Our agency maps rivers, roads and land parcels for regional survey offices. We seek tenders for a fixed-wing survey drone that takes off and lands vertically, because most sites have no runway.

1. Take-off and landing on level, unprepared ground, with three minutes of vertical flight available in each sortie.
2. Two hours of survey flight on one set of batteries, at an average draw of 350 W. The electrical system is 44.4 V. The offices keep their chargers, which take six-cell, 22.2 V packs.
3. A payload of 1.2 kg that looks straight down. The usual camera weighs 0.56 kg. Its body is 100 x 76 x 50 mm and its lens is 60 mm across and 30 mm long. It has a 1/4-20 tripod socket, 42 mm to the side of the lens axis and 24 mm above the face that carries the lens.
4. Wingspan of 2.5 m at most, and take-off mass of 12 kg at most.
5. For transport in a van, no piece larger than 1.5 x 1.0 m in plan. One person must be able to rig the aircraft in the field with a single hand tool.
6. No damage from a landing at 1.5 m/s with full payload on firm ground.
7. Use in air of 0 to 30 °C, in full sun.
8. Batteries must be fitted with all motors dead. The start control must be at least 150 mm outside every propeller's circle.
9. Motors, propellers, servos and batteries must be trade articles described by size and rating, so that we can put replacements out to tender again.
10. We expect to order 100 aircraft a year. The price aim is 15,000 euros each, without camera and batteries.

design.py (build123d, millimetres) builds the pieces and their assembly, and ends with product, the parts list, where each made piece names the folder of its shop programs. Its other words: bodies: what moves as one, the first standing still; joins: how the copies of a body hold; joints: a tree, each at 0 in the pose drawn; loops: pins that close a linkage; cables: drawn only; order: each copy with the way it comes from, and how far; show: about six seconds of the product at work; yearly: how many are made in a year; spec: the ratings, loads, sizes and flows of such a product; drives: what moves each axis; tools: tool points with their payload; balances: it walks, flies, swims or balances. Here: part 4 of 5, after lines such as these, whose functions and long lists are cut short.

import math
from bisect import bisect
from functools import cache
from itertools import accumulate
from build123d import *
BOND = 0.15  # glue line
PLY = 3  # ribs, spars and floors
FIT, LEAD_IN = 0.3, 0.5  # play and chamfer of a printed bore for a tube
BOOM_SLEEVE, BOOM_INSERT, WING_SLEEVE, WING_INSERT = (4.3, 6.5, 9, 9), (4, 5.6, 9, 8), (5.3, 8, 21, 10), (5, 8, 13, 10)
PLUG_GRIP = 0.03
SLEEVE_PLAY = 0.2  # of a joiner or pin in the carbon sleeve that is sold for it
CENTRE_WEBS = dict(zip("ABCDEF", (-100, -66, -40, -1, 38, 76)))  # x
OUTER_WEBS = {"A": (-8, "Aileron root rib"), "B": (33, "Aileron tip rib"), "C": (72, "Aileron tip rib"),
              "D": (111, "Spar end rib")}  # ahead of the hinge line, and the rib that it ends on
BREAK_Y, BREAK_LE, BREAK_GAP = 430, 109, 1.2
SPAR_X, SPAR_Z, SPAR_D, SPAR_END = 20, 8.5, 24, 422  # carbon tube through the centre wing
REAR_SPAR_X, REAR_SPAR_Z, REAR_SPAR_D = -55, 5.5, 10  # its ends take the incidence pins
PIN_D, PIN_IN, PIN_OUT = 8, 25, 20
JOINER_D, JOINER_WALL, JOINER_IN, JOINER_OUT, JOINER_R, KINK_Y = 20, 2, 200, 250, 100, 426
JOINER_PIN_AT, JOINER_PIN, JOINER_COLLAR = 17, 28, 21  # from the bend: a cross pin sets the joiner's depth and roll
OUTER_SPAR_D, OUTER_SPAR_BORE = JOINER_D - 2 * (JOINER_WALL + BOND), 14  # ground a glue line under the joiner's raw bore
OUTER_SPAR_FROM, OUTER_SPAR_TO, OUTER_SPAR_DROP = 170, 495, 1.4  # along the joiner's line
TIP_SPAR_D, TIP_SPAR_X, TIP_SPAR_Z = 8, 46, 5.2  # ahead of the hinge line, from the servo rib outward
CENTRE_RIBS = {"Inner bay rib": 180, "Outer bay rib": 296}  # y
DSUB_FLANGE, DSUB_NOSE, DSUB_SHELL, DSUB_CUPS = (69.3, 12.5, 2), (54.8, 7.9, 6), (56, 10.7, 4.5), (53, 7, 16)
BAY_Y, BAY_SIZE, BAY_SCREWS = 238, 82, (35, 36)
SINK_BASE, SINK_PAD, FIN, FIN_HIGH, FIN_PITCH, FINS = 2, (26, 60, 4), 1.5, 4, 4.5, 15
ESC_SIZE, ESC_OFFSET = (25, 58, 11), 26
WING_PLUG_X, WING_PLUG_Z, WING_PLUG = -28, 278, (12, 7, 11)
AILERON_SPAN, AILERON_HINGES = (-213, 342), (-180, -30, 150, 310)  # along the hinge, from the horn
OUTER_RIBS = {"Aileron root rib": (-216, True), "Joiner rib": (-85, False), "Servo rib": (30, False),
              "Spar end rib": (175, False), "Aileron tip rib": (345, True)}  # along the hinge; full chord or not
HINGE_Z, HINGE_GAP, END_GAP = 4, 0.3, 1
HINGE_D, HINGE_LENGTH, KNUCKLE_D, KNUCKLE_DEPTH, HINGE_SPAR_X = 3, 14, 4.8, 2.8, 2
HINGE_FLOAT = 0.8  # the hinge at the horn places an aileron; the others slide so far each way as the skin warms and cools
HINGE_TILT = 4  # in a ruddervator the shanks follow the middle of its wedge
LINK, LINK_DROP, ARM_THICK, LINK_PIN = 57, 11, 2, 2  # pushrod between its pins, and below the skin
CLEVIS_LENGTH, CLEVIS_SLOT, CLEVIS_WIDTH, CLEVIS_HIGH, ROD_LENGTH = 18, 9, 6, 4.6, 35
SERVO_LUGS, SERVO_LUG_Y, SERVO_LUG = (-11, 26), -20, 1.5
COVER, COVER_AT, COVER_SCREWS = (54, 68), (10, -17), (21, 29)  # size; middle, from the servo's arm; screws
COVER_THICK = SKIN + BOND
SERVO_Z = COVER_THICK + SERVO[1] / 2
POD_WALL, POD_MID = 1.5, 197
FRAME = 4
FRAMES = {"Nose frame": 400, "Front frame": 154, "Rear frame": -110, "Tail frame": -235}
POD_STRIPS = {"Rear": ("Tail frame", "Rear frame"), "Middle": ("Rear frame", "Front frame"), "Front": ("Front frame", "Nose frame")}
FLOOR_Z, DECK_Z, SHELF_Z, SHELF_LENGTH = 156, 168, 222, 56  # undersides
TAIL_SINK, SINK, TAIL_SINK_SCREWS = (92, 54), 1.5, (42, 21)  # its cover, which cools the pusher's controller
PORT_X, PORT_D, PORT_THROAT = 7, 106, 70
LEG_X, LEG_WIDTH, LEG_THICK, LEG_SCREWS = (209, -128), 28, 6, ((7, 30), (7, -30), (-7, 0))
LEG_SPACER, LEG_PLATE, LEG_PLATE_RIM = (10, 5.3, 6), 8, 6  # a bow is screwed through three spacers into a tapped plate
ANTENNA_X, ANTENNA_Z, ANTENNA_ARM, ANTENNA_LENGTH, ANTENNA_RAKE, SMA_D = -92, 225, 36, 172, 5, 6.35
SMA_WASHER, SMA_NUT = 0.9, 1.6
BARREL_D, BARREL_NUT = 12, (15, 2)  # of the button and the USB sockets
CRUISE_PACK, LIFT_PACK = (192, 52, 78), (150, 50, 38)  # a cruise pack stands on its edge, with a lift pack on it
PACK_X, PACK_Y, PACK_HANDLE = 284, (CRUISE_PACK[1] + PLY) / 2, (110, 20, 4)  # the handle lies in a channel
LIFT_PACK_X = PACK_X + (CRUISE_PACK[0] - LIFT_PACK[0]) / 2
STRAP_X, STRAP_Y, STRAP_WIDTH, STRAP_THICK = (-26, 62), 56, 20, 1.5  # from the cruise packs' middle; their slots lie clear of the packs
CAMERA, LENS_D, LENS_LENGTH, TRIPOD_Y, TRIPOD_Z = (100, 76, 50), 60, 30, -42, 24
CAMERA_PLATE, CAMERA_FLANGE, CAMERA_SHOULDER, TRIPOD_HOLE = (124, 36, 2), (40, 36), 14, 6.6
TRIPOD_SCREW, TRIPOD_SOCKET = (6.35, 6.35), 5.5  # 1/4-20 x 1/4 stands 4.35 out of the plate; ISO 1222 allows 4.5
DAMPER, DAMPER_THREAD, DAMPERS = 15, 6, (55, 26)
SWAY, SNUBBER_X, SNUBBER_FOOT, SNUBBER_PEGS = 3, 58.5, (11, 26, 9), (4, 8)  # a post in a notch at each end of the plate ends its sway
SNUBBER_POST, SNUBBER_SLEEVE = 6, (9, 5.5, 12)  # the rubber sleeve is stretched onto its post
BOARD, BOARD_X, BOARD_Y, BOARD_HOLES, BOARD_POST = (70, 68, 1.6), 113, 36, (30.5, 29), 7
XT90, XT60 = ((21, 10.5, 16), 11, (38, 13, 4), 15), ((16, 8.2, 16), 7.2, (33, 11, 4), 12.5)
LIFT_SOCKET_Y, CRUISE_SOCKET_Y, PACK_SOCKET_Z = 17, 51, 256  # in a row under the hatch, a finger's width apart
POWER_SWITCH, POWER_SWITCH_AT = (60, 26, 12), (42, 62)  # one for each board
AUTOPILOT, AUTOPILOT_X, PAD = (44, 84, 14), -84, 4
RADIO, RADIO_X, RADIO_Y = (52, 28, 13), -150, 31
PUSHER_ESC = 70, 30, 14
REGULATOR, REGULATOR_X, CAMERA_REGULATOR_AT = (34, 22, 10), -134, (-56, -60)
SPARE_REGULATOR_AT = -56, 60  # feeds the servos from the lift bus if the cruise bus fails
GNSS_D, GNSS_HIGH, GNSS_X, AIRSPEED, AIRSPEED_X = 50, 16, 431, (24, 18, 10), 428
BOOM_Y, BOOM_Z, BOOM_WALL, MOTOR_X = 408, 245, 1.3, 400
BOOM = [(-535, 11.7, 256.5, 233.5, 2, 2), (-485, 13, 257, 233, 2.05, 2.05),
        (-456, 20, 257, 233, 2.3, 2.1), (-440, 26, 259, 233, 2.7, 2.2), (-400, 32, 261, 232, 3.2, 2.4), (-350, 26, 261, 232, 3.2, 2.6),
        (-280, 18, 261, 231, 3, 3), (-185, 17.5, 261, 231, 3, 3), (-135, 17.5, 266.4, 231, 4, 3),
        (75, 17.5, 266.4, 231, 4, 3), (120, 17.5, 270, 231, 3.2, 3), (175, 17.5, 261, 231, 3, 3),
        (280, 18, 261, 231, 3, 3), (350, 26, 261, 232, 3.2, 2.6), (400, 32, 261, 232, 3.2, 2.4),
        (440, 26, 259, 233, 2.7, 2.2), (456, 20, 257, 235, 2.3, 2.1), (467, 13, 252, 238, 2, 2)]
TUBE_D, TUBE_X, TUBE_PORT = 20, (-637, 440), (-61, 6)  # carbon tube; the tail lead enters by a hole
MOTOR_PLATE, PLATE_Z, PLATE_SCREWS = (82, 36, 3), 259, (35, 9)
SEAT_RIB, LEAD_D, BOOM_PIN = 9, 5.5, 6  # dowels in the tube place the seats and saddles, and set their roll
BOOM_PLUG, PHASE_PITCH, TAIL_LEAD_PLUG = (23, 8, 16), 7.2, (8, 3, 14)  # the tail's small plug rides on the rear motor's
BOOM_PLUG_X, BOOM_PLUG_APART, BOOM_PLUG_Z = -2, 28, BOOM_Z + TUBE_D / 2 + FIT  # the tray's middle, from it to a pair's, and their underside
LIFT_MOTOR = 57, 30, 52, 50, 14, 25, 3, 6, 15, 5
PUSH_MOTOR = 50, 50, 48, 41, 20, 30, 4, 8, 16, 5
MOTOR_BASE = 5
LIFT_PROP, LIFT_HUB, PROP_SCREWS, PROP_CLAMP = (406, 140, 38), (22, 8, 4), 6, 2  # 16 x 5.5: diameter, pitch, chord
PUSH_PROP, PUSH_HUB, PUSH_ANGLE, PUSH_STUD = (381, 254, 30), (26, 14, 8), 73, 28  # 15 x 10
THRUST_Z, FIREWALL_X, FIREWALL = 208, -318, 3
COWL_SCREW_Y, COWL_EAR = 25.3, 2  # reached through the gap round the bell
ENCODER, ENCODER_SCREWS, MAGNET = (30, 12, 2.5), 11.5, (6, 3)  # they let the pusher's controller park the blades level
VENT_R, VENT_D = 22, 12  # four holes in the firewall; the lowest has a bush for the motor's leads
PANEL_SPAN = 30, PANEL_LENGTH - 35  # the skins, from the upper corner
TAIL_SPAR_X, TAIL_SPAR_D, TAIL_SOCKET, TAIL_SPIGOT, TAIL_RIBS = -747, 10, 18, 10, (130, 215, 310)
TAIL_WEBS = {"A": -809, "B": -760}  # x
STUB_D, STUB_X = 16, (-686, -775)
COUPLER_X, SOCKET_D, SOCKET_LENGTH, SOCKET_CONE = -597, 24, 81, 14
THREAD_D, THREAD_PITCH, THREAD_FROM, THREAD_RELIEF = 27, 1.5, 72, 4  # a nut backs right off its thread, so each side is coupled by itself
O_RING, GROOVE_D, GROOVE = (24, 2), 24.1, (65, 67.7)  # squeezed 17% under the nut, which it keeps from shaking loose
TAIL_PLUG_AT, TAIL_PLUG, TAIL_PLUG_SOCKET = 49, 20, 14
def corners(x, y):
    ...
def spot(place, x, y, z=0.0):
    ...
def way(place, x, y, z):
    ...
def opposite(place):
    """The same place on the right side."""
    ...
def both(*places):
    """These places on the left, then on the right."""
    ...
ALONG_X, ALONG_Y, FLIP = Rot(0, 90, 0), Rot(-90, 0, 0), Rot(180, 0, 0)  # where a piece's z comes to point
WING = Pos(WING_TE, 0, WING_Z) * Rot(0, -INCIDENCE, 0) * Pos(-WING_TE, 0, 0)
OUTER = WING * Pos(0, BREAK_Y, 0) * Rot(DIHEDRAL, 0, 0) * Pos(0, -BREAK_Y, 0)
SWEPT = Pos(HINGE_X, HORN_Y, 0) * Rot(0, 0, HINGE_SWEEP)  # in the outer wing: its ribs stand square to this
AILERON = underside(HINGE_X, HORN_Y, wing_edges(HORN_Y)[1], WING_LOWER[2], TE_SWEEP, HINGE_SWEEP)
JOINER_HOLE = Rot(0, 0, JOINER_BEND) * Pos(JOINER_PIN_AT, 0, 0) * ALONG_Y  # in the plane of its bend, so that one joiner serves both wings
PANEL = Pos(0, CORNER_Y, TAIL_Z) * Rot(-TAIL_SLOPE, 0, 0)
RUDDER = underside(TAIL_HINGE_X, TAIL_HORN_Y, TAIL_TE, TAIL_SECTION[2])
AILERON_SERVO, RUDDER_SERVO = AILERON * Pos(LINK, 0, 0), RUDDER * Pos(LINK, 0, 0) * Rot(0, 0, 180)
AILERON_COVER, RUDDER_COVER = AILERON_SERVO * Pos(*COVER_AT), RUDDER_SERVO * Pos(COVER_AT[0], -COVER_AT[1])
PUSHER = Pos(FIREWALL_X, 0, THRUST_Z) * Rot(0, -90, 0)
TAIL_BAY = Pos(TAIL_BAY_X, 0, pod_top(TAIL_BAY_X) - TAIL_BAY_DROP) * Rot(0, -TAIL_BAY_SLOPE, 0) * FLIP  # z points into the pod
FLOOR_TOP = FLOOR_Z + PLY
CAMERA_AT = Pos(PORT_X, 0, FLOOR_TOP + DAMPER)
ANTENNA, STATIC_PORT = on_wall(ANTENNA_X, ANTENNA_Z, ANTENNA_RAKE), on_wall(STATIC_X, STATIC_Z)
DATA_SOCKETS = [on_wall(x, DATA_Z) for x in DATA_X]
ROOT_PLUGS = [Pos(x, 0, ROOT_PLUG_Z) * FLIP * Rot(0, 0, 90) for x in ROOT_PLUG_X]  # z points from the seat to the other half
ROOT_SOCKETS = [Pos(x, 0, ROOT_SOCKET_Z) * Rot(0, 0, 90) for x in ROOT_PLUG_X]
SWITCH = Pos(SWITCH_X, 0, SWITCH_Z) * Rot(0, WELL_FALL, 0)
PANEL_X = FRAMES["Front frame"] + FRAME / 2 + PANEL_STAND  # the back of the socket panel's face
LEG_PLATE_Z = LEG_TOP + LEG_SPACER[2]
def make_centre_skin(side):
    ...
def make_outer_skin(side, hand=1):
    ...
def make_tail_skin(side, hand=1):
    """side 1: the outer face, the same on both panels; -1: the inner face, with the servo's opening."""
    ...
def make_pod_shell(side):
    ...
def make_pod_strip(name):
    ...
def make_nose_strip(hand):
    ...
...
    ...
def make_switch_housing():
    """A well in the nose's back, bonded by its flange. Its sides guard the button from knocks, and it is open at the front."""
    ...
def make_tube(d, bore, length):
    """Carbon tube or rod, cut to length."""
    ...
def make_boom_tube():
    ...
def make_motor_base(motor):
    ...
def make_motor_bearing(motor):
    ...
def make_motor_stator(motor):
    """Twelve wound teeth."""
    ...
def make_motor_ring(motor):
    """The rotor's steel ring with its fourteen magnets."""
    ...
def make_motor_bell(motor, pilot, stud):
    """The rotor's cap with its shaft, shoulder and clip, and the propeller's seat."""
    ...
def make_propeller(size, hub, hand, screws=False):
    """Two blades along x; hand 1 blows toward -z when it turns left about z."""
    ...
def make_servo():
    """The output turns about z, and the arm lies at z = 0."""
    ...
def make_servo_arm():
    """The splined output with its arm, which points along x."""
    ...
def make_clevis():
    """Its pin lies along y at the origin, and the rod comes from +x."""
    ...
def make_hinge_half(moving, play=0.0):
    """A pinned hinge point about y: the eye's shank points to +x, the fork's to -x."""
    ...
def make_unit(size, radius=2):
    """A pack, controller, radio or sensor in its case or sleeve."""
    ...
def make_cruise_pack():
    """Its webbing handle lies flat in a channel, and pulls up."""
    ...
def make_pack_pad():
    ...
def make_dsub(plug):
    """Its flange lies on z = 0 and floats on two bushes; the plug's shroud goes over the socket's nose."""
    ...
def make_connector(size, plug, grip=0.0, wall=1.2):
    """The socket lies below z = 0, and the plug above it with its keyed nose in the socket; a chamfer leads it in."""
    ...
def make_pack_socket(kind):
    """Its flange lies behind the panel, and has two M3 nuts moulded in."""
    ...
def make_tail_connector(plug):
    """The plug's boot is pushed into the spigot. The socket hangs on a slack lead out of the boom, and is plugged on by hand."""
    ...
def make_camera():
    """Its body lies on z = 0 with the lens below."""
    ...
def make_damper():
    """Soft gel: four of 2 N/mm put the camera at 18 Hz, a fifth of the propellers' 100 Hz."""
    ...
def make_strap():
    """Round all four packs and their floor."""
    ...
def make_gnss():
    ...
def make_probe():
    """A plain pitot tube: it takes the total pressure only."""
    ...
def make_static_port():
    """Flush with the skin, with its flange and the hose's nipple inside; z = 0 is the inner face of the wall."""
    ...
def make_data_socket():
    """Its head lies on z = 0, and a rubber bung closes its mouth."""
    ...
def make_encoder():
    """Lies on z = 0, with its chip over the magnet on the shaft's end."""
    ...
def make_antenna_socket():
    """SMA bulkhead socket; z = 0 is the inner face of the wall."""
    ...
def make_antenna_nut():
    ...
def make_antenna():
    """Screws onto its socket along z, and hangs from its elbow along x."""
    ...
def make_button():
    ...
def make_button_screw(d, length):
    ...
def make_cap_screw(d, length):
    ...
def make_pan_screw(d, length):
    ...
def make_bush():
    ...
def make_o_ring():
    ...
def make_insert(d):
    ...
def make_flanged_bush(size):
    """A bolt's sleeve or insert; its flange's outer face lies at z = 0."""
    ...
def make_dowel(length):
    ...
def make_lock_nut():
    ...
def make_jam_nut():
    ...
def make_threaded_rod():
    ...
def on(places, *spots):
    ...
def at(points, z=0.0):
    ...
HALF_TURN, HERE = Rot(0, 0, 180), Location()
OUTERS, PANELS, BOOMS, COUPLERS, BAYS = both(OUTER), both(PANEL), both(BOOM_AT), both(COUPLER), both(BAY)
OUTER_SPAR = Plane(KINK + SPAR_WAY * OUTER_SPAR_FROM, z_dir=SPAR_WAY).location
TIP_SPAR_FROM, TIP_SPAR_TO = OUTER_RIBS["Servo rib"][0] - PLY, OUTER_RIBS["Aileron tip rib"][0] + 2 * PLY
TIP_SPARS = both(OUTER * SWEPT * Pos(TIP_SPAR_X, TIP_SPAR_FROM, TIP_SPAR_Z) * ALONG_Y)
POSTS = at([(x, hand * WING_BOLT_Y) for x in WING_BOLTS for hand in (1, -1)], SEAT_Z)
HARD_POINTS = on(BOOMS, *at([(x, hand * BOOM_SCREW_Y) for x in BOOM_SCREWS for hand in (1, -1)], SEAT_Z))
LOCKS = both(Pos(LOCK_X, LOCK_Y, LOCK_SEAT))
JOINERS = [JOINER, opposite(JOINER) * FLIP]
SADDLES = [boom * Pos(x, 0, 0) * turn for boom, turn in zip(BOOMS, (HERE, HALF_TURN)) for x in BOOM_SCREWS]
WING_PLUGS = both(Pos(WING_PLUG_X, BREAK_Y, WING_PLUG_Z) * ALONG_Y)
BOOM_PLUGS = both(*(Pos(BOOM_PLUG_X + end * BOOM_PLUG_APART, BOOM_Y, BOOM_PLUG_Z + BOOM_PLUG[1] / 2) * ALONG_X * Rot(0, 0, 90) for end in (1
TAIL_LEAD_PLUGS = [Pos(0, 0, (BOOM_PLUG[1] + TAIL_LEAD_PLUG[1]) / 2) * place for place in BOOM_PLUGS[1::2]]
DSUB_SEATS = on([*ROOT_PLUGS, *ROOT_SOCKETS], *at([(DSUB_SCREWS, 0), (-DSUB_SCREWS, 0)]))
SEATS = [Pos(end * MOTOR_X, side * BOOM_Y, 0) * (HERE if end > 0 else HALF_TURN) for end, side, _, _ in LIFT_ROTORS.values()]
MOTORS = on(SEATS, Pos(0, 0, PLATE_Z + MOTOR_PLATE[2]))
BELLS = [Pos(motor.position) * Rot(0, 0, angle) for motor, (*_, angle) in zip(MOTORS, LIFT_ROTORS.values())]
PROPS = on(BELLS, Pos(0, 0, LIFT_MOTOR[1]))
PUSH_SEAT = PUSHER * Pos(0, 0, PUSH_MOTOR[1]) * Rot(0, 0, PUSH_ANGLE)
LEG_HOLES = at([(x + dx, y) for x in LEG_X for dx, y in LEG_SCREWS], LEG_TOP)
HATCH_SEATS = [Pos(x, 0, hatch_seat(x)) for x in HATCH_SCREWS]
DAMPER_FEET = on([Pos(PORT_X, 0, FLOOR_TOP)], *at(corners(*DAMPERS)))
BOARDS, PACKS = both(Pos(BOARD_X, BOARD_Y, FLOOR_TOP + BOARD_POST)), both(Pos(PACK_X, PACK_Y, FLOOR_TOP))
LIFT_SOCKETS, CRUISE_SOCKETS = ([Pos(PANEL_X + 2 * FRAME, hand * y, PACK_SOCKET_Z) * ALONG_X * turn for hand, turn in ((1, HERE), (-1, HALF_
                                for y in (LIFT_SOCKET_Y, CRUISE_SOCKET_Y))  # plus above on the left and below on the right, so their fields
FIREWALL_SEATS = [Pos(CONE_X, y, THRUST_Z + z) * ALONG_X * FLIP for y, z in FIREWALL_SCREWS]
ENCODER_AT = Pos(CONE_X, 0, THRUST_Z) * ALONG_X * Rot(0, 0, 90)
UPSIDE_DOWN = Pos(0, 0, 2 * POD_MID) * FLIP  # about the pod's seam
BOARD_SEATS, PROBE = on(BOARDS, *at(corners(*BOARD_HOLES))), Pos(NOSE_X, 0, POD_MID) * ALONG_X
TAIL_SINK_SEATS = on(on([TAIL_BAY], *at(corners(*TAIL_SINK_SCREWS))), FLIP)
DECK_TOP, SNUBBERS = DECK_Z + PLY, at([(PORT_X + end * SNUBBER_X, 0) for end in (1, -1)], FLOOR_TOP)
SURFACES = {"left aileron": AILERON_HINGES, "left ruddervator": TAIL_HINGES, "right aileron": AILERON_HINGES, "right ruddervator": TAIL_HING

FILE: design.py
LEFT_LINKAGES = OUTER * AILERON, PANEL * RUDDER
LINKAGES, COVERS = both(*LEFT_LINKAGES), both(OUTER * AILERON_COVER, PANEL * RUDDER_COVER)
MOUNTS = both(OUTER * AILERON_SERVO, PANEL * RUDDER_SERVO)
SERVOS = [mount * Pos(0, 0, SERVO_Z) * Rot(-90 * hand, 0, 0) for mount, hand in zip(MOUNTS, (1, -1, -1, 1))]
ARMS = [servo * Rot(0, 0, 90 * hand) for servo, hand in zip(SERVOS, (1, -1, -1, 1))]
LUGS = [mount * Pos(x, hand * SERVO_LUG_Y, SERVO_Z + SERVO_LUG / 2) for mount, hand in zip(MOUNTS, (1, -1, -1, 1)) for x in SERVO_LUGS]
HINGES = both(*(linkage * Pos(0, y, HINGE_Z) for linkage, row in zip(LEFT_LINKAGES, SURFACES.values()) for y in row))
FORKS = both(*(linkage * Pos(0, y, HINGE_Z) * Rot(0, -tilt, 0) for linkage, row, tilt in zip(LEFT_LINKAGES, SURFACES.values(), (0, HINGE_TILT)) for y in row))
FLOATS = [row is AILERON_HINGES and y != min(row, key=abs) for row in SURFACES.values() for y in row]
CLEVISES = on(LINKAGES, Pos(0, 0, -LINK_DROP), Pos(LINK, 0, -LINK_DROP) * HALF_TURN)
HINGE_SPAR = Pos(HINGE_SPAR_X + PLY / 2, 0, 0) * Rot(0, 0, 90)


def bolt_circle(motor):
    return PolarLocations(motor[5] / 2, 4, 45).locations


def bearing_seats(motor):
    return Pos(0, 0, 2), Pos(0, 0, motor[1] - 7 - motor[-1])


def outer_ribs(name):
    rib = make_outer_rib(name)
    return [place * rib for place in both(OUTER * SWEPT * Pos(0, OUTER_RIBS[name][0], 0))]


def centre_webs(letter):
    return placed(make_centre_web(letter), webs_at(WING * Pos(CENTRE_WEBS[letter], 0, 0)))


def outer_webs(letter):
    return placed(make_outer_web(letter), webs_at(OUTER * SWEPT * Pos(OUTER_WEBS[letter][0], 0, 0)))


def tail_webs(letter):
    return placed(make_tail_web(letter), webs_at(PANEL * Pos(TAIL_WEBS[letter], 0, 0)))


def webs_at(place):
    return place, opposite(place) * HALF_TURN


def hinges_at(places, floating):
    return [place for place, floats in zip(places, FLOATS) if floats == floating]


def either_side(x):
    return [(x, 0), (-x, 0)]


def placed(piece, places):
    return [place * piece for place in places]


if __name__ == "__main__":
    m2_insert, m3_insert, m4_insert = make_insert(2), make_insert(3), make_insert(4)
    m2x5, m3x8, m4x8 = make_pan_screw(2, 5), make_button_screw(3, 8), make_button_screw(4, 8)
    barrel_nut = make_tube(BARREL_NUT[0], BARREL_D, BARREL_NUT[1])
    assembly = Compound(children=[
        HERE * make_pod_shell(-1),  # Pod lower shell-1
        HERE * make_pod_shell(1),  # Pod upper shell-1
        *placed(make_pod_strip("Rear"), [HERE, UPSIDE_DOWN]),  # Rear pod strip
        *placed(make_pod_strip("Middle"), [HERE, UPSIDE_DOWN]),  # Middle pod strip
        *placed(make_pod_strip("Front"), [HERE, UPSIDE_DOWN]),  # Front pod strip
        HERE * make_nose_strip(1),  # Left nose strip-1
        HERE * make_nose_strip(-1),  # Right nose strip-1
        HERE * make_nose_cap(),  # Nose cap-1
        HERE * make_hatch(),  # Hatch-1
        HERE * make_hatch_rim(),  # Hatch rim-1
        *placed(m4_insert, HATCH_SEATS),  # Hatch insert
        *placed(make_button_screw(4, 12), on(HATCH_SEATS, Pos(0, 0, 4))),  # Hatch screw
        HERE * make_frame("Nose frame"),  # Nose frame-1
        HERE * make_frame("Front frame"),  # Front frame-1
        HERE * make_frame("Rear frame"),  # Rear frame-1
        HERE * make_frame("Tail frame"),  # Tail frame-1
        HERE * make_floor("Battery floor"),  # Battery floor-1
        HERE * make_floor("Camera floor"),  # Camera floor-1
        HERE * make_floor("Rear deck"),  # Rear deck-1
        *placed(make_battery_stop(), [Pos(x, 0, FLOOR_Z) for x in STOP_X]),  # Battery stop
        Pos(STOP_X[1] + PLY / 2, 0, FLOOR_TOP + PLY) * make_pack_pad(),  # Battery pad-1
        Pos(PACK_X, 0, FLOOR_Z) * make_battery_keel(),  # Battery keel-1
        Pos(FRAMES["Nose frame"] + FRAME / 2, 0, SHELF_Z) * make_nose_shelf(),  # Nose shelf-1
        HERE * make_tail_ring(),  # Tail ring-1
        *placed(m3_insert, FIREWALL_SEATS),  # Ring insert
        HERE * make_firewall(),  # Firewall-1
        *placed(make_cap_screw(3, 8), on(FIREWALL_SEATS, Pos(0, 0, FIREWALL))),  # Firewall screw
        HERE * make_motor_cowl(),  # Motor cowl-1
        *placed(m2x5, both(Pos(FIREWALL_X - COWL_EAR, COWL_SCREW_Y, POD_MID) * ALONG_X * FLIP)),  # Cowl screw
        Pos(FIREWALL_X, 0, THRUST_Z - VENT_R) * ALONG_X * make_bush(),  # Cable bush-1
        HERE * make_socket_bracket(),  # Socket bracket-1
        *placed(make_wing_bracket(), on(POSTS[2:], HALF_TURN)),  # Wing bracket
        *placed(make_flanged_bush(WING_INSERT), on(POSTS, Pos(0, 0, -WING_INSERT[2]) * FLIP)),  # Wing insert
        *placed(make_dsub(False), ROOT_SOCKETS),  # Root socket
        *placed(m2_insert, DSUB_SEATS),  # Connector insert
        *placed(m2x5, on(DSUB_SEATS, Pos(0, 0, DSUB_FLANGE[2]))),  # Connector screw
        HERE * make_leg_mount(LEG_X[0]),  # Front leg mount-1
        HERE * make_leg_mount(LEG_X[1]),  # Rear leg mount-1
        *placed(make_leg_plate(), [Pos(x, 0, LEG_PLATE_Z) for x in LEG_X]),  # Leg plate
        *placed(make_tube(*LEG_SPACER), LEG_HOLES),  # Leg spacer
        *placed(make_leg_bow(), [Pos(x, 0, 0) for x in LEG_X]),  # Leg bow
        *placed(make_button_screw(5, 20), on(LEG_HOLES, Pos(0, 0, -LEG_THICK) * FLIP)),  # Leg screw
        Pos(PORT_X, 0, 0) * make_port_rim(),  # Port rim-1
        HERE * make_air_scoop(),  # Air scoop-1
        HERE * make_switch_housing(),  # Switch housing-1
        SWITCH * make_button(),  # Arming button-1
        SWITCH * Pos(0, 0, -2 - BARREL_NUT[1]) * barrel_nut,  # Button nut-1
        *placed(make_unit(POWER_SWITCH, 1), both(Pos(*POWER_SWITCH_AT, FLOOR_TOP))),  # Power switch
        *placed(make_data_socket(), on(DATA_SOCKETS, Pos(0, 0, POD_WALL + 0.05))),  # Data socket
        *placed(barrel_nut, on(DATA_SOCKETS, Pos(0, 0, -0.05 - BARREL_NUT[1]))),  # Data socket nut
        PROBE * make_probe(),  # Airspeed probe-1
        *placed(make_static_port(), both(STATIC_PORT)),  # Static port
        Pos(AIRSPEED_X, 0, SHELF_Z) * FLIP * make_unit(AIRSPEED, 1),  # Airspeed sensor-1
        Pos(GNSS_X, 0, SHELF_Z + PLY) * make_gnss(),  # Satellite receiver-1
        Pos(AUTOPILOT_X, 0, FLOOR_TOP) * make_autopilot_pad(),  # Autopilot pad-1
        Pos(AUTOPILOT_X, 0, FLOOR_TOP + PAD) * make_unit(AUTOPILOT),  # Autopilot-1
        *placed(make_unit(RADIO), both(Pos(RADIO_X, RADIO_Y, DECK_TOP))),  # Radio
        *placed(make_antenna_socket(), both(ANTENNA)),  # Antenna socket
        *placed(make_tube(10, SMA_D, SMA_WASHER), both(ANTENNA * Pos(0, 0, POD_WALL))),  # Antenna washer
        *placed(make_antenna_nut(), both(ANTENNA * Pos(0, 0, POD_WALL + SMA_WASHER))),  # Antenna nut
        *placed(make_antenna(), both(ANTENNA)),  # Antenna
        *placed(make_unit(REGULATOR), [Pos(REGULATOR_X, 0, DECK_TOP), Pos(*SPARE_REGULATOR_AT, FLOOR_TOP)]),  # Servo regulator
        Pos(*CAMERA_REGULATOR_AT, FLOOR_TOP) * make_unit(REGULATOR),  # Camera regulator-1
        HERE * make_tail_bay(),  # Tail bay-1
        *placed(m2_insert, TAIL_SINK_SEATS),  # Tail bay insert
        TAIL_BAY * make_tail_heat_sink(),  # Tail heat sink-1
        *placed(m2x5, on(TAIL_SINK_SEATS, Pos(0, 0, SINK))),  # Tail bay screw
        TAIL_BAY * make_unit(PUSHER_ESC),  # Pusher controller-1
        Pos(BOARD_X, 0, FLOOR_TOP) * make_board_carrier(),  # Board carrier-1
        *placed(make_power_board(), BOARDS),  # Power board
        *placed(m3_insert, BOARD_SEATS),  # Board insert
        *placed(make_button_screw(3, 6), on(BOARD_SEATS, Pos(0, 0, BOARD[2]))),  # Board screw
        Pos(PANEL_X, 0, PACK_SOCKET_Z) * make_socket_panel(),  # Socket panel-1
        *placed(make_pack_socket(XT90), LIFT_SOCKETS),  # Pack socket
        *placed(make_pack_socket(XT60), CRUISE_SOCKETS),  # Cruise socket
        *placed(m3x8, [*on(LIFT_SOCKETS, *at(either_side(XT90[3]), -FRAME)), *on(CRUISE_SOCKETS, *at(either_side(XT60[3]), -FRAME))]),  # Socket screw
        *placed(make_connector(XT90[0], True, PLUG_GRIP), LIFT_SOCKETS),  # Pack plug
        *placed(make_connector(XT60[0], True, PLUG_GRIP), CRUISE_SOCKETS),  # Cruise plug
        *placed(make_damper(), DAMPER_FEET),  # Damper
        *placed(m4x8, on(DAMPER_FEET, Pos(0, 0, -PLY) * FLIP)),  # Floor screw
        *placed(make_snubber(), SNUBBERS),  # Snubber
        *placed(make_tube(*SNUBBER_SLEEVE), on(SNUBBERS, Pos(0, 0, SNUBBER_FOOT[2]))),  # Snubber sleeve
        CAMERA_AT * make_camera_plate(),  # Camera plate-1
        *placed(make_button_screw(4, 6), on(DAMPER_FEET, Pos(0, 0, DAMPER + CAMERA_PLATE[2]))),  # Camera plate screw
        CAMERA_AT * Pos(0, 0, CAMERA_PLATE[2]) * make_camera(),  # Camera-1
        CAMERA_AT * Pos(0, TRIPOD_Y - CAMERA_PLATE[2], CAMERA_PLATE[2] + TRIPOD_Z) * Rot(90, 0, 0) * make_button_screw(*TRIPOD_SCREW),  # Tripod screw-1
        *placed(make_cruise_pack(), PACKS),  # Cruise pack
        *placed(make_unit(LIFT_PACK, 3), both(Pos(LIFT_PACK_X, LIFT_PACK[1] / 2, FLOOR_TOP + CRUISE_PACK[2]))),  # Lift pack
        *placed(make_strap(), [Pos(PACK_X + x, 0, FLOOR_Z) for x in STRAP_X]),  # Strap

        PUSHER * make_motor_base(PUSH_MOTOR),  # Pusher base-1
        PUSHER * make_motor_stator(PUSH_MOTOR),  # Pusher stator-1
        *placed(make_motor_bearing(PUSH_MOTOR), on([PUSHER], *bearing_seats(PUSH_MOTOR))),  # Pusher bearing
        PUSHER * make_motor_bell(PUSH_MOTOR, PUSH_HUB[2], PUSH_STUD),  # Pusher bell-1
        PUSHER * make_motor_ring(PUSH_MOTOR),  # Pusher rotor ring-1
        *placed(m4x8, on([PUSHER * Pos(0, 0, -FIREWALL) * FLIP], *bolt_circle(PUSH_MOTOR))),  # Pusher screw
        PUSHER * Pos(0, 0, 1 - MAGNET[1]) * make_tube(MAGNET[0], 0, MAGNET[1]),  # Shaft magnet-1
        ENCODER_AT * make_encoder(),  # Pusher encoder-1
        *placed(m2x5, on([ENCODER_AT], *at(either_side(ENCODER_SCREWS), ENCODER[2]))),  # Encoder screw
        PUSH_SEAT * make_propeller(PUSH_PROP, PUSH_HUB, -1),  # Pusher propeller-1
        PUSH_SEAT * Pos(0, 0, PUSH_HUB[1]) * make_tube(16, 8.4, 1.6),  # Pusher washer-1
        PUSH_SEAT * Pos(0, 0, PUSH_HUB[1] + 1.6) * make_lock_nut(),  # Pusher nut-1

        WING * make_centre_skin(-1),  # Centre lower skin-1
        WING * make_centre_skin(1),  # Centre upper skin-1
        HERE * make_wing_fairing(),  # Wing fairing-1
        HERE * make_wing_root(),  # Wing root-1
        *placed(make_flanged_bush(WING_SLEEVE), on(POSTS, Pos(0, 0, WING_SLEEVE[2]))),  # Wing bolt sleeve
        *placed(make_cap_screw(5, 35), on(POSTS, Pos(0, 0, WING_SLEEVE[2]))),  # Wing bolt
        *placed(make_dsub(True), ROOT_PLUGS),  # Root plug
        spar_place(SPAR_X, SPAR_Z, -SPAR_END) * make_tube(SPAR_D, JOINER_D + SLEEVE_PLAY, 2 * SPAR_END),  # Centre spar-1
        spar_place(REAR_SPAR_X, REAR_SPAR_Z, -BREAK_Y) * make_tube(REAR_SPAR_D, PIN_D + SLEEVE_PLAY, 2 * BREAK_Y),  # Rear spar-1
        *placed(make_centre_rib("Inner bay rib"), both(WING * Pos(0, CENTRE_RIBS["Inner bay rib"], 0))),  # Inner bay rib
        *placed(make_centre_rib("Outer bay rib"), both(WING * Pos(0, CENTRE_RIBS["Outer bay rib"], 0))),  # Outer bay rib
        *centre_webs("A"),  # Centre web A
        *centre_webs("B"),  # Centre web B
        *centre_webs("C"),  # Centre web C
        *centre_webs("D"),  # Centre web D
        *centre_webs("E"),  # Centre web E
        *centre_webs("F"),  # Centre web F

        WING * make_centre_strip(1),  # Left centre strip-1
        WING * make_centre_strip(-1),  # Right centre strip-1
        HERE * make_boom_rib(1),  # Left boom rib-1
        HERE * make_boom_rib(-1),  # Right boom rib-1
        *placed(make_bay_frame(), on(BAYS, HERE, HALF_TURN)),  # Bay frame
        *placed(m2_insert, on(BAYS, *at(corners(*BAY_SCREWS), PLY))),  # Bay insert
        *placed(make_heat_sink(), BAYS),  # Heat sink
        *placed(make_unit(ESC_SIZE, 1), on(BAYS, *at(either_side(ESC_OFFSET), SINK_PAD[2]))),  # Lift controller
        *placed(m2x5, on(on(BAYS, *at(corners(*BAY_SCREWS), -SINK_BASE)), FLIP)),  # Heat sink screw
        *placed(make_connector(BOOM_PLUG, False), BOOM_PLUGS),  # Boom socket
        *placed(make_connector(BOOM_PLUG, True, PLUG_GRIP), BOOM_PLUGS),  # Boom plug
        *placed(make_connector(TAIL_LEAD_PLUG, False, wall=0.6), TAIL_LEAD_PLUGS),  # Tail lead socket
        *placed(make_connector(TAIL_LEAD_PLUG, True, wall=0.6), TAIL_LEAD_PLUGS),  # Tail lead plug
        *placed(make_connector(WING_PLUG, False), WING_PLUGS),  # Wing socket
        *placed(make_connector(WING_PLUG, True), WING_PLUGS),  # Wing plug

        OUTERS[0] * make_outer_skin(-1),  # Left lower skin-1
        OUTERS[0] * make_outer_skin(1),  # Left upper skin-1
        OUTERS[1] * make_outer_skin(-1, -1),  # Right lower skin-1
        OUTERS[1] * make_outer_skin(1, -1),  # Right upper skin-1
        OUTERS[0] * make_wing_tip(1),  # Left wing tip-1
        OUTERS[1] * make_wing_tip(-1),  # Right wing tip-1
        HERE * make_panel_root(1),  # Left panel root-1
        HERE * make_panel_root(-1),  # Right panel root-1
        *placed(make_joiner(), JOINERS),  # Joiner
        *placed(make_dowel(JOINER_PIN), on(JOINERS, JOINER_HOLE * Pos(0, 0, -JOINER_PIN / 2))),  # Joiner pin
        *placed(make_tube(OUTER_SPAR_D, OUTER_SPAR_BORE, OUTER_SPAR_TO - OUTER_SPAR_FROM), both(OUTER_SPAR)),  # Outer spar
        *placed(make_spar_plug(), both(OUTER_SPAR * Pos(0, 0, OUTER_SPAR_TO - OUTER_SPAR_FROM))),  # Spar plug
        *placed(make_tube(TIP_SPAR_D, TIP_SPAR_D - 2, TIP_SPAR_TO - TIP_SPAR_FROM), TIP_SPARS),  # Tip spar
        *placed(make_tube(PIN_D, 0, PIN_IN + PIN_OUT), both(spar_place(REAR_SPAR_X, REAR_SPAR_Z, BREAK_Y - PIN_OUT))),  # Incidence pin
        *outer_ribs("Aileron root rib"),  # Aileron root rib
        *outer_ribs("Joiner rib"),  # Joiner rib
        *outer_ribs("Servo rib"),  # Servo rib
        *outer_ribs("Spar end rib"),  # Spar end rib
        *outer_ribs("Aileron tip rib"),  # Aileron tip rib
        *outer_webs("A"),  # Outer web A
        *outer_webs("B"),  # Outer web B
        *outer_webs("C"),  # Outer web C
        *outer_webs("D"),  # Outer web D
        OUTERS[0] * make_wing_strip(0, 1),  # Left wing strip-1
        OUTERS[0] * make_wing_strip(1, 1),  # Left tip strip-1
        OUTERS[1] * make_wing_strip(0, -1),  # Right wing strip-1
        OUTERS[1] * make_wing_strip(1, -1),  # Right tip strip-1
        *placed(make_aileron_spar(), both(LINKAGES[0] * HINGE_SPAR)),  # Aileron spar
        *placed(m4_insert, LOCKS),  # Lock insert
        *placed(make_button_screw(4, 25), LOCKS),  # Lock screw

        *placed(make_boom_shell(-1), BOOMS),  # Boom lower shell
        *placed(make_boom_shell(1), BOOMS),  # Boom upper shell
        *placed(make_boom_strip(1), on(BOOMS, HERE, HALF_TURN)),  # Left boom strip
        *placed(make_boom_strip(-1), on(BOOMS, HERE, HALF_TURN)),  # Right boom strip
        *placed(make_boom_nose(), BOOMS),  # Boom nose
        *placed(make_ferrule(), on(COUPLERS, Pos(0, 0, COUPLER_X - BOOM[0][0] + BOND))),  # Boom ferrule
        *placed(make_boom_tube(), BOOMS),  # Boom tube
        *placed(make_boom_saddle(), SADDLES),  # Boom saddle
        *placed(make_dowel(BOOM_PIN), on(SADDLES, Pos(0, 0, BOOM_Z - TUBE_D / 2 - 2.3))),  # Saddle pin
        *placed(make_plug_seat(), on(BOOMS, Pos(BOOM_PLUG_X, 0, 0))),  # Plug seat
        *placed(make_flanged_bush(BOOM_INSERT), HARD_POINTS),  # Boom insert
        *placed(make_flanged_bush(BOOM_SLEEVE), on(HARD_POINTS, Pos(0, 0, BOOM_SLEEVE[2]))),  # Boom screw sleeve
        *placed(make_button_screw(4, 16), on(HARD_POINTS, Pos(0, 0, BOOM_SLEEVE[2]))),  # Boom screw
        *placed(make_motor_seat(), SEATS),  # Motor seat
        *placed(make_dowel(BOOM_PIN), on(SEATS, Pos(-PLATE_SCREWS[0], 0, PLATE_Z - FIT - BOOM_PIN))),  # Seat pin
        *placed(m3_insert, on(SEATS, *at(corners(*PLATE_SCREWS), PLATE_Z))),  # Seat insert
        *placed(make_motor_plate(), on(SEATS, Pos(0, 0, PLATE_Z))),  # Motor plate
        *placed(m3x8, on(MOTORS, *at(corners(*PLATE_SCREWS)))),  # Plate screw
        *placed(make_motor_base(LIFT_MOTOR), MOTORS),  # Lift motor base
        *placed(make_motor_stator(LIFT_MOTOR), MOTORS),  # Lift stator
        *placed(make_motor_bearing(LIFT_MOTOR), on(MOTORS, *bearing_seats(LIFT_MOTOR))),  # Lift bearing
        *placed(make_motor_bell(LIFT_MOTOR, LIFT_HUB[2], 5), BELLS),  # Lift bell
        *placed(make_motor_ring(LIFT_MOTOR), BELLS),  # Lift rotor ring
        *placed(m3x8, on(on(SEATS, Pos(0, 0, PLATE_Z) * FLIP), *bolt_circle(LIFT_MOTOR))),  # Motor screw
        *placed(make_propeller(LIFT_PROP, LIFT_HUB, -1, True), PROPS[::3]),  # Clockwise propeller
        *placed(make_propeller(LIFT_PROP, LIFT_HUB, 1, True), PROPS[1:3]),  # Anticlockwise propeller
        *placed(make_prop_clamp(), on(PROPS, Pos(0, 0, LIFT_HUB[1]))),  # Propeller clamp
        *placed(make_button_screw(3, 14), on(PROPS, *at([(PROP_SCREWS, 0), (-PROP_SCREWS, 0)], LIFT_HUB[1] + PROP_CLAMP))),  # Propeller screw

        *placed(make_coupler_socket(), COUPLERS),  # Coupler socket
        *placed(make_o_ring(), on(COUPLERS, Pos(0, 0, sum(GROOVE) / 2))),  # Coupler ring
        *placed(make_coupler_spigot(), COUPLERS),  # Coupler spigot
        *placed(make_coupler_nut(), COUPLERS),  # Coupler nut
        *placed(make_tail_connector(False), on(COUPLERS, Pos(0, 0, TAIL_PLUG_AT))),  # Tail socket
        *placed(make_tail_connector(True), on(COUPLERS, Pos(0, 0, TAIL_PLUG_AT))),  # Tail plug
        *placed(make_tube(STUB_D, STUB_D - 2, STUB_X[0] - STUB_X[1]), on(COUPLERS, Pos(0, 0, COUPLER_X - STUB_X[0]))),  # Tail tube
        *placed(make_tail_root(), [PANELS[0], PANELS[1] * FLIP]),  # Tail root
        HERE * make_tail_top(),  # Tail top-1
        *placed(make_tail_skin(1), [PANELS[0], PANELS[1] * Pos(0, -sum(PANEL_SPAN), 0)]),  # Tail outer skin
        PANELS[0] * make_tail_skin(-1),  # Left tail inner skin-1
        PANELS[1] * make_tail_skin(-1, -1),  # Right tail inner skin-1
        *placed(make_tube(TAIL_SPAR_D, TAIL_SPAR_D - 2, PANEL_SPAN[1] - PANEL_SPAN[0] + TAIL_SOCKET + TAIL_SPIGOT), both(PANEL * Pos(TAIL_SPAR_X, PANEL_SPAN[0] - TAIL_SPIGOT, 0) * ALONG_Y)),  # Tail spar
        *placed(make_tail_rib(), both(*(PANEL * Pos(0, y, 0) for y in TAIL_RIBS))),  # Tail rib
        *tail_webs("A"),  # Tail web A
        *tail_webs("B"),  # Tail web B
        *placed(make_tail_strip(), [PANELS[0], PANELS[1] * FLIP]),  # Tail strip
        *placed(make_tail_hinge_spar(), both(LINKAGES[1] * HINGE_SPAR)),  # Tail hinge spar

        LINKAGES[0] * make_aileron(1),  # Left aileron-1
        LINKAGES[1] * make_ruddervator(1),  # Left ruddervator-1
        LINKAGES[2] * make_aileron(-1),  # Right aileron-1
        LINKAGES[3] * make_ruddervator(-1),  # Right ruddervator-1
        *placed(make_hinge_half(False), hinges_at(HINGES, False)),  # Hinge eye
        *placed(make_hinge_half(True), hinges_at(FORKS, False)),  # Hinge fork
        *placed(make_hinge_half(False), hinges_at(HINGES, True)),  # Floating hinge eye
        *placed(make_hinge_half(True, HINGE_FLOAT), hinges_at(FORKS, True)),  # Floating hinge fork
        *placed(make_hinge_block(), on(HINGES, Pos(HINGE_SPAR_X + PLY + BOND, 0, -HINGE_Z))),  # Hinge block
        *placed(make_horn(), LINKAGES),  # Horn
        *placed(make_servo_frame(), on(COVERS, Pos(0, 0, COVER_THICK))),  # Servo frame
        *placed(m2_insert, on(COVERS, *at(corners(*COVER_SCREWS), COVER_THICK + PLY))),  # Frame insert
        MOUNTS[0] * make_servo_cover(1),  # Left aileron cover-1
        MOUNTS[1] * make_servo_cover(-1),  # Left ruddervator cover-1
        MOUNTS[2] * make_servo_cover(-1),  # Right aileron cover-1
        MOUNTS[3] * make_servo_cover(1),  # Right ruddervator cover-1
        *placed(m2x5, on(on(COVERS, *at(corners(*COVER_SCREWS))), FLIP)),  # Cover screw
        *placed(make_servo(), SERVOS),  # Servo
        *placed(make_servo_arm(), ARMS),  # Servo arm
        *placed(m2_insert, on(LUGS, Pos(0, 0, -SERVO_LUG))),  # Servo insert
        *placed(m2x5, LUGS),  # Servo screw
        *placed(make_clevis(), CLEVISES),  # Clevis
        *placed(make_tube(LINK_PIN, 0, CLEVIS_WIDTH), on(CLEVISES, Pos(0, -CLEVIS_WIDTH / 2, 0) * ALONG_Y)),  # Clevis pin
        *placed(make_jam_nut(), on(CLEVISES, Pos(CLEVIS_LENGTH, 0, 0) * ALONG_X)),  # Jam nut
        *placed(make_threaded_rod(), on(LINKAGES, Pos((LINK + ROD_LENGTH) / 2, 0, -LINK_DROP) * ALONG_X)),  # Pushrod
    ])


# ================================================================ the product
def copies(name, each=1, k=0):
    """The k-th set of so many copies of a piece."""
    return [f"{name}-{k * each + j + 1}" for j in range(each)]


def copy(name, k=0):
    return f"{name}-{k + 1}"


def xyz(v):
    return [round(c, 4) for c in v]


def made(material, finish, *names):
    return {name: {"folder": name.lower().replace(" ", "_"), "material": material, "finish": finish} for name in names}


def standard(size, *names):
    return {name: {"bought": size, "finish": "stainless steel 304"} if "INSERT" not in size else {"bought": size} for name in names}


def bought(what, material, finish, grams, *threads):
    return {"bought": what, "material": material, "finish": finish, "grams": grams, **({"threads": list(threads)} if threads else {})}


def thread(male, d, pitch, start, end):
    return {"male": male, "d": d, "pitch": pitch, "from": xyz(start), "to": xyz(end)}


def tapped(d, pitch, places, depth):
    return [thread(False, d, pitch, place.position, spot(place, 0, 0, depth)) for place in places]


WHITE, BLACK, CARBON, GREY = "white paint", "black plastic", "#1c1c1e plastic", "#505358 plastic"
ALLOY, ANODISED = "aluminium 6061-T6", "black anodised"
LIFT_UNIT = "brushless outrunner motor 5014, 260 rpm/V, 44.4 V 23 A, 1450 W peak, with bullet plugs"
PUSH_UNIT = "brushless outrunner motor 4120, 220 rpm/V, 44.4 V 1400 W peak, with bullet plugs"
SERVO_UNIT, HINGE_UNIT = "digital wing servo 30 x 10 x 35, 7.4 V 0.7 N m, metal gears, with arm", "pinned hinge point 3 x 28"
FLOATING, YELLOW = "with floating crimp contacts that come out from the front", "#d8b020 plastic"
SIDES = "Left", "Right"

pieces = {
    **made("ASA", WHITE, "Pod lower shell", "Pod upper shell", "Centre lower skin", "Centre upper skin",
           "Left lower skin", "Left upper skin", "Right lower skin", "Right upper skin", "Boom lower shell", "Boom upper shell",
           "Tail outer skin", "Left tail inner skin", "Right tail inner skin"),
    **made("ASA", "white plastic", *(f"{name} pod strip" for name in POD_STRIPS), *(f"{side} {name} strip" for side in SIDES for name in ("nose", "boom"))),
    **made("PA12", WHITE, "Nose cap", "Hatch", "Wing fairing", "Boom nose", "Left wing tip", "Right wing tip", "Tail root", "Tail top",
           "Motor cowl"),
    **made("PA12", "white plastic", "Hatch rim", "Wing bracket", "Front leg mount", "Rear leg mount", "Board carrier",
           "Wing root", "Left boom rib", "Right boom rib", "Left panel root", "Right panel root", "Boom saddle", "Bay frame", "Servo frame",
           "Plug seat", "Tail bay", "Tail ring", "Socket bracket", "Switch housing", "Tail strip", "Socket panel", "Snubber", "Spar plug",
           *(f"{side} {name} strip" for side in SIDES for name in ("centre", "wing", "tip"))),
    **made("PA12", BLACK, "Port rim", "Air scoop", "Motor seat", "Horn", "Left aileron cover", "Right aileron cover"),
    "Left ruddervator cover": {"folder": "right_aileron_cover", "material": "PA12", "finish": "white plastic"},
    "Right ruddervator cover": {"folder": "left_aileron_cover", "material": "PA12", "finish": "white plastic"},
    **made("plywood", "plywood", *FRAMES, *FLOORS, "Battery stop", "Battery keel", "Nose shelf", *CENTRE_RIBS, *OUTER_RIBS, "Aileron spar",
           "Tail rib", "Tail hinge spar"),
    **made("spruce", WHITE, "Left aileron", "Right aileron", "Left ruddervator", "Right ruddervator"),
    **made("spruce", "spruce", "Hinge block"),
    **made(ALLOY, ALLOY, "Firewall", "Motor plate", "Propeller clamp", "Joiner"),
    **made(ALLOY, ANODISED, "Heat sink", "Coupler socket", "Coupler spigot", "Coupler nut", "Boom ferrule"),
    **made(ALLOY, WHITE, "Tail heat sink"),
    **made("aluminium 7075-T6", WHITE, "Leg bow"),
    **made("aluminium 7075-T6", "aluminium 7075-T6", "Leg plate"),
    **made("aluminium 5052-H32", "aluminium 5052-H32", "Camera plate"),
    **made("foam", "foam", "Autopilot pad",
           *(f"{name} web {letter}" for name, webs in (("Centre", CENTRE_WEBS), ("Outer", OUTER_WEBS), ("Tail", TAIL_WEBS)) for letter in webs)),
    **made("FR4", "green plastic", "Power board"),
    # Screws in metal threads are set with thread locker; those that come out in the field have a locking patch
    **standard("INSERT M2x3", "Bay insert", "Frame insert", "Servo insert", "Tail bay insert", "Connector insert"),
    **standard("INSERT M3x4", "Seat insert", "Board insert", "Ring insert"),
    **standard("INSERT M4x8", "Hatch insert", "Lock insert"),
    **standard("ISO7380 M3x6", "Board screw"),
    **standard("ISO7380 M3x8", "Plate screw", "Motor screw", "Socket screw"),
    **standard("ISO7380 M3x14", "Propeller screw"),
    **standard("ISO7380 M4x6", "Camera plate screw"),
    **standard("ISO7380 M4x8", "Floor screw", "Pusher screw"),
    **standard("ISO7380 M4x12", "Hatch screw"),
    **standard("ISO7380 M4x16", "Boom screw"),
    **standard("ISO7380 M4x25", "Lock screw"),
    **standard("ISO7380 M5x20", "Leg screw"),
    **standard("ISO4762 M3x8", "Firewall screw"),
    **standard("ISO4762 M5x35", "Wing bolt"),
    **standard("ISO7045 M2x5", "Servo screw", "Cover screw", "Heat sink screw", "Tail bay screw", "Cowl screw", "Encoder screw", "Connector screw"),
    **standard("ISO4032 M2", "Jam nut"),
    **standard("ISO7089 M8", "Pusher washer"),
    **standard("ISO7040 M8", "Pusher nut"),
    **standard("ISO2338 3x6", "Saddle pin", "Seat pin"),
    **standard("ISO2338 3x28", "Joiner pin"),
    **standard("ROD M2x35", "Pushrod"),
    "Coupler ring": {"bought": "ORING 24x2"},
    "Shaft magnet": bought("diametrically magnetised disc magnet 6 x 3, N35H", "neodymium", "steel", 0.64),
    "Wing insert": bought("headed heat-set insert M5 x 13", "brass", "brass", 3.6, *tapped(5, 0.8, [HERE], -WING_INSERT[2])),
    "Boom insert": bought("headed heat-set insert M4 x 9", "brass", "brass", 1.1, *tapped(4, 0.7, [HERE], -BOOM_INSERT[2])),
    "Wing bolt sleeve": bought("flanged compression limiter 8 x 5.3 x 21", "stainless steel 304", "stainless steel 304", 4.9),
    "Boom screw sleeve": bought("flanged compression limiter 6.5 x 4.3 x 9", "stainless steel 304", "stainless steel 304", 1.6),
    "Leg spacer": bought("spacer 10 x 5.3 x 6", "aluminium", ALLOY, 0.9),
    "Clevis pin": bought("knurled pin 2 x 6", "steel", "stainless steel 304", 0.15),
    "Centre spar": bought("roll-wrapped carbon sleeve 24 x 20.2, 844 long", "carbon fibre", CARBON, 170),
    "Rear spar": bought("roll-wrapped carbon sleeve 10 x 8.2, 860 long", "carbon fibre", CARBON, 34),
    "Outer spar": bought("ground carbon tube 15.7 x 14, 325 long", "carbon fibre", CARBON, 20),
    "Tip spar": bought("carbon tube 8 x 6, 324 long", "carbon fibre", CARBON, 11),
    "Incidence pin": bought("carbon rod 8, 45 long", "carbon fibre", CARBON, 3.5),
    "Boom tube": bought("roll-wrapped carbon tube 20 x 18, cut 1077 long and drilled", "carbon fibre", CARBON, 100),
    "Tail tube": bought("carbon tube 16 x 14, 89 long", "carbon fibre", CARBON, 6.5),
    "Tail spar": bought("carbon tube 10 x 8, 384 long", "carbon fibre", CARBON, 17),
    "Lift motor base": bought(LIFT_UNIT, "aluminium", ALLOY, 26, *tapped(3, 0.5, bolt_circle(LIFT_MOTOR), MOTOR_BASE + 1)),
    "Lift stator": bought(LIFT_UNIT, "steel", "copper", 130),
    "Lift bearing": bought(LIFT_UNIT, "steel", "steel", 4),
    "Lift rotor ring": bought(LIFT_UNIT, "steel", "black paint", 56),
    "Lift bell": bought(LIFT_UNIT, "aluminium", ALLOY, 24, *tapped(3, 0.5, at([(PROP_SCREWS, 0), (-PROP_SCREWS, 0)], LIFT_MOTOR[1]), -5.5)),
    "Pusher base": bought(PUSH_UNIT, "aluminium", ANODISED, 30, *tapped(4, 0.7, bolt_circle(PUSH_MOTOR), MOTOR_BASE + 1)),
    "Pusher stator": bought(PUSH_UNIT, "steel", "copper", 150),
    "Pusher bearing": bought(PUSH_UNIT, "steel", "steel", 4),
    "Pusher rotor ring": bought(PUSH_UNIT, "steel", "black paint", 80),
    "Pusher bell": bought(PUSH_UNIT, "aluminium", ANODISED, 42, thread(True, 8, 1.25, (0, 0, PUSH_MOTOR[1] + PUSH_STUD), (0, 0, PUSH_MOTOR[1] + 10))),
    "Clockwise propeller": bought("carbon propeller 16 x 5.5, clockwise", "carbon fibre", "#3c4658 plastic", 27),
    "Anticlockwise propeller": bought("carbon propeller 16 x 5.5, anticlockwise", "carbon fibre", "#3c4658 plastic", 27),
    "Pusher propeller": bought("beech pusher propeller 15 x 10", "beech", "#d08a52 paint", 24),
    "Lift controller": bought("brushless speed controller 12S 40 A, sensorless", "aluminium", BLACK, 36),
    "Pusher controller": bought("brushless speed controller 12S 60 A, with encoder input and propeller parking", "aluminium", BLACK, 62),
    "Pusher encoder": bought("magnetic angle encoder module 5 V", "FR4", "green plastic", 2),
    "Power switch": bought("solid-state high-side power switch 14S 150 A, self-holding, with pre-charge, a button input and a hold-on input", "aluminium", BLACK, 45),
    "Camera regulator": bought("step-down regulator 12S to 8.4 V 3 A", "aluminium", BLACK, 16),
    "Servo regulator": bought("step-down regulator 12S to 7.4 V 8 A, with an ideal diode at its output", "aluminium", BLACK, 18),
    "Autopilot": bought("flight controller 5 V 3 W with gyroscopes, accelerometers, barometer and 14 outputs", "ABS", GREY, 50),
    "Satellite receiver": bought("RTK satellite receiver with compass and antenna, 5 V 1 W", "ABS", BLACK, 45),
    "Airspeed sensor": bought("differential pressure sensor module 5 V", "ABS", BLACK, 8),
    "Airspeed probe": bought("pitot tube 4 x 52", "aluminium", ALLOY, 2),
    "Static port": bought("flush static port with hose nipple", "aluminium", ALLOY, 0.4),
    "Radio": bought("telemetry and control radio 5 V 2 W", "aluminium", GREY, 28),
    "Antenna socket": bought("SMA bulkhead socket", "brass", "brass", 5, thread(True, SMA_D, 0.706, (0, 0, 10), (0, 0, 2))),
    "Antenna washer": bought("rubber sealing washer 10 x 6.35", "rubber", "black rubber", 0.1),
    "Antenna nut": bought("SMA panel nut 1/4-36", "brass", "brass", 0.4, thread(False, SMA_D, 0.706, (0, 0, 0), (0, 0, SMA_NUT))),
    "Antenna": bought("elbow rod antenna 900 MHz, SMA", "TPE", BLACK, 20, thread(False, SMA_D, 0.706, (0, 0, 4.3), (0, 0, 10))),
    "Arming button": bought("sealed momentary push button 12 mm, IP67, 2 poles, 60 V 0.1 A, with panel gasket and potted leads", "aluminium", ANODISED, 5, thread(True, BARREL_D, 0.75, (0, 0, -12), (0, 0, 0))),
    "Data socket": bought("sealed USB-C panel socket M12, with bung", "PA6", "white plastic", 5, thread(True, BARREL_D, 0.75, (0, 0, -12), (0, 0, 0))),
    **{name: bought("ring nut M12 x 0.75", "brass", "brass", 1, *tapped(BARREL_D, 0.75, [HERE], BARREL_NUT[1])) for name in ("Button nut", "Data socket nut")},
    "Camera": bought("mapping camera 42 MP with 35 mm lens, 8.4 V 6 W, trigger input and USB-C", "aluminium", BLACK, 560,
                     *tapped(TRIPOD_SCREW[0], 1.27, [Pos(0, TRIPOD_Y, TRIPOD_Z) * ALONG_Y], TRIPOD_SOCKET)),
    "Tripod screw": bought("button head screw 1/4-20 x 1/4", "steel", "stainless steel 304", 3.5,
                           thread(True, TRIPOD_SCREW[0], 1.27, (0, 0, 0), (0, 0, -TRIPOD_SCREW[1]))),
    "Damper": bought("silicone gel mount 15 x 15, 2 N/mm, M4 both ends", "silicone", "grey rubber", 6,
                     *tapped(4, 0.7, [HERE, Pos(0, 0, DAMPER) * FLIP], DAMPER_THREAD)),
    "Snubber sleeve": bought("rubber tube 9 x 5.5, 12 long", "rubber EPDM", "black rubber", 0.6),
    "Battery pad": bought("self-adhesive EPDM foam strip 4 x 12, 90 long", "foam", "black rubber", 0.6),
    "Cruise pack": bought("semi-solid lithium battery pack 6S 22.2 V 20 Ah, with a webbing handle, a slow 58 V 40 A fuse at its plus terminal and a thermistor on its own protection board",
                          "lithium cells", "#2a4a8a plastic", 1485),
    "Lift pack": bought("lithium battery pack 6S 22.2 V 4.5 Ah 45C, with a slow 58 V 150 A fuse at its plus terminal and a thermistor on its own protection board",
                       "lithium cells", "#a02820 plastic", 630),
    "Pack socket": bought("XT90 panel socket, 2 poles 90 A, 180 A peak", "PA6", YELLOW, 12, *tapped(3, 0.5, at(either_side(XT90[3]), -2 * FRAME), -XT90[2][2])),
    "Pack plug": bought("XT90-S anti-spark plug, 2 poles 90 A, 180 A peak", "PA6", YELLOW, 10),
    "Cruise socket": bought("XT60 panel socket, 2 poles 30 A, 60 A peak", "PA6", YELLOW, 6, *tapped(3, 0.5, at(either_side(XT60[3]), -2 * FRAME), -XT60[2][2])),
    "Cruise plug": bought("XT60 plug, 2 poles 30 A, 60 A peak", "PA6", YELLOW, 4),
    "Strap": {**bought("hook-and-loop battery strap 20 x 550", "fabric", "black fabric", 11), "flexible": True},
    "Root socket": bought("D-sub 21WA4 socket, 4 poles 40 A and 17 signal, solder cups, on floating bushes", "PA6", GREY, 22),
    "Root plug": bought("D-sub 21WA4 plug, 4 poles 40 A and 17 signal, solder cups, on floating bushes", "PA6", GREY, 20),
    "Boom socket": bought("keyed motor cable socket, 3 bullets 3.5 at 7.2 pitch, 30 A, 60 A peak", "PA6", YELLOW, 5),
    "Boom plug": bought("keyed motor cable plug, 3 bullets 3.5 at 7.2 pitch, 30 A, 60 A peak", "PA6", YELLOW, 5),
    "Tail lead socket": bought("keyed servo cable socket, 3 poles 3 A", "PA6", BLACK, 0.5),
    "Tail lead plug": bought("keyed servo cable plug, 3 poles 3 A", "PA6", BLACK, 0.5),
    "Wing socket": bought(f"blind-mate connector socket, 3 poles 5 A, {FLOATING}", "PA6", BLACK, 1.5),
    "Wing plug": bought(f"blind-mate connector plug, 3 poles 5 A, {FLOATING}", "PA6", BLACK, 1.5),
    "Tail socket": bought("keyed round cable socket, 3 poles 5 A", "PA6", BLACK, 3),
    "Tail plug": bought("keyed round cable plug in a rubber boot, 3 poles 5 A", "TPE", BLACK, 3),
    "Servo": bought(SERVO_UNIT, "aluminium", GREY, 25),
    "Servo arm": bought(SERVO_UNIT, "PA6", BLACK, 2),
    "Cable bush": bought("nylon cable bush 12 x 10, for a 3 mm panel", "PA6", BLACK, 0.2),
    "Clevis": bought("clevis M2", "PA6", BLACK, 0.6, thread(False, 2, 0.4, (CLEVIS_LENGTH, 0, 0), (CLEVIS_SLOT, 0, 0))),
    "Hinge eye": bought(HINGE_UNIT, "PA6", "white plastic", 0.15),
    "Hinge fork": bought(HINGE_UNIT, "PA6", "white plastic", 0.15),
    **{f"Floating hinge {half}": bought(f"{HINGE_UNIT}, with a wide fork", "PA6", "white plastic", 0.15) for half in ("eye", "fork")},
}
pieces["Coupler socket"]["threads"] = [thread(True, THREAD_D, THREAD_PITCH, (0, 0, SOCKET_LENGTH), (0, 0, THREAD_FROM))]
pieces["Coupler nut"]["threads"] = [thread(False, THREAD_D, THREAD_PITCH, (0, 0, THREAD_FROM), (0, 0, SHOULDER - THREAD_RELIEF))]

bodies, joints, loops, drives, joins = {"airframe": []}, [], [], [], []


def join(how, one, *others):
    joins.extend([one, other, how] for other in others)


def hinge(name, parent, members, place, axis, travel=None):
    bodies[name] = members
    joints.append({"name": name, "type": "hinge", "on": parent, "moves": name, "at": xyz(place.position), "axis": xyz(way(place, *axis)),
                   **({"range": [-travel, travel]} if travel else {})})


def put(names, direction, travel):
    return {"put": [names] if isinstance(names, str) else names, "from": xyz(Vector(direction).normalized()), "travel": travel}


def lead_in(names, *moves):
    return {"put": [names] if isinstance(names, str) else names, "path": [xyz(move) for move in moves]}


def group(name, first, *further):
    return {"group": name, "steps": [{"put": [first] if isinstance(first, str) else first}, *further]}


AHEAD, AFT, ABOVE, BELOW, LEFT = Vector(1, 0, 0), Vector(-1, 0, 0), Vector(0, 0, 1), Vector(0, 0, -1), Vector(0, 1, 0)
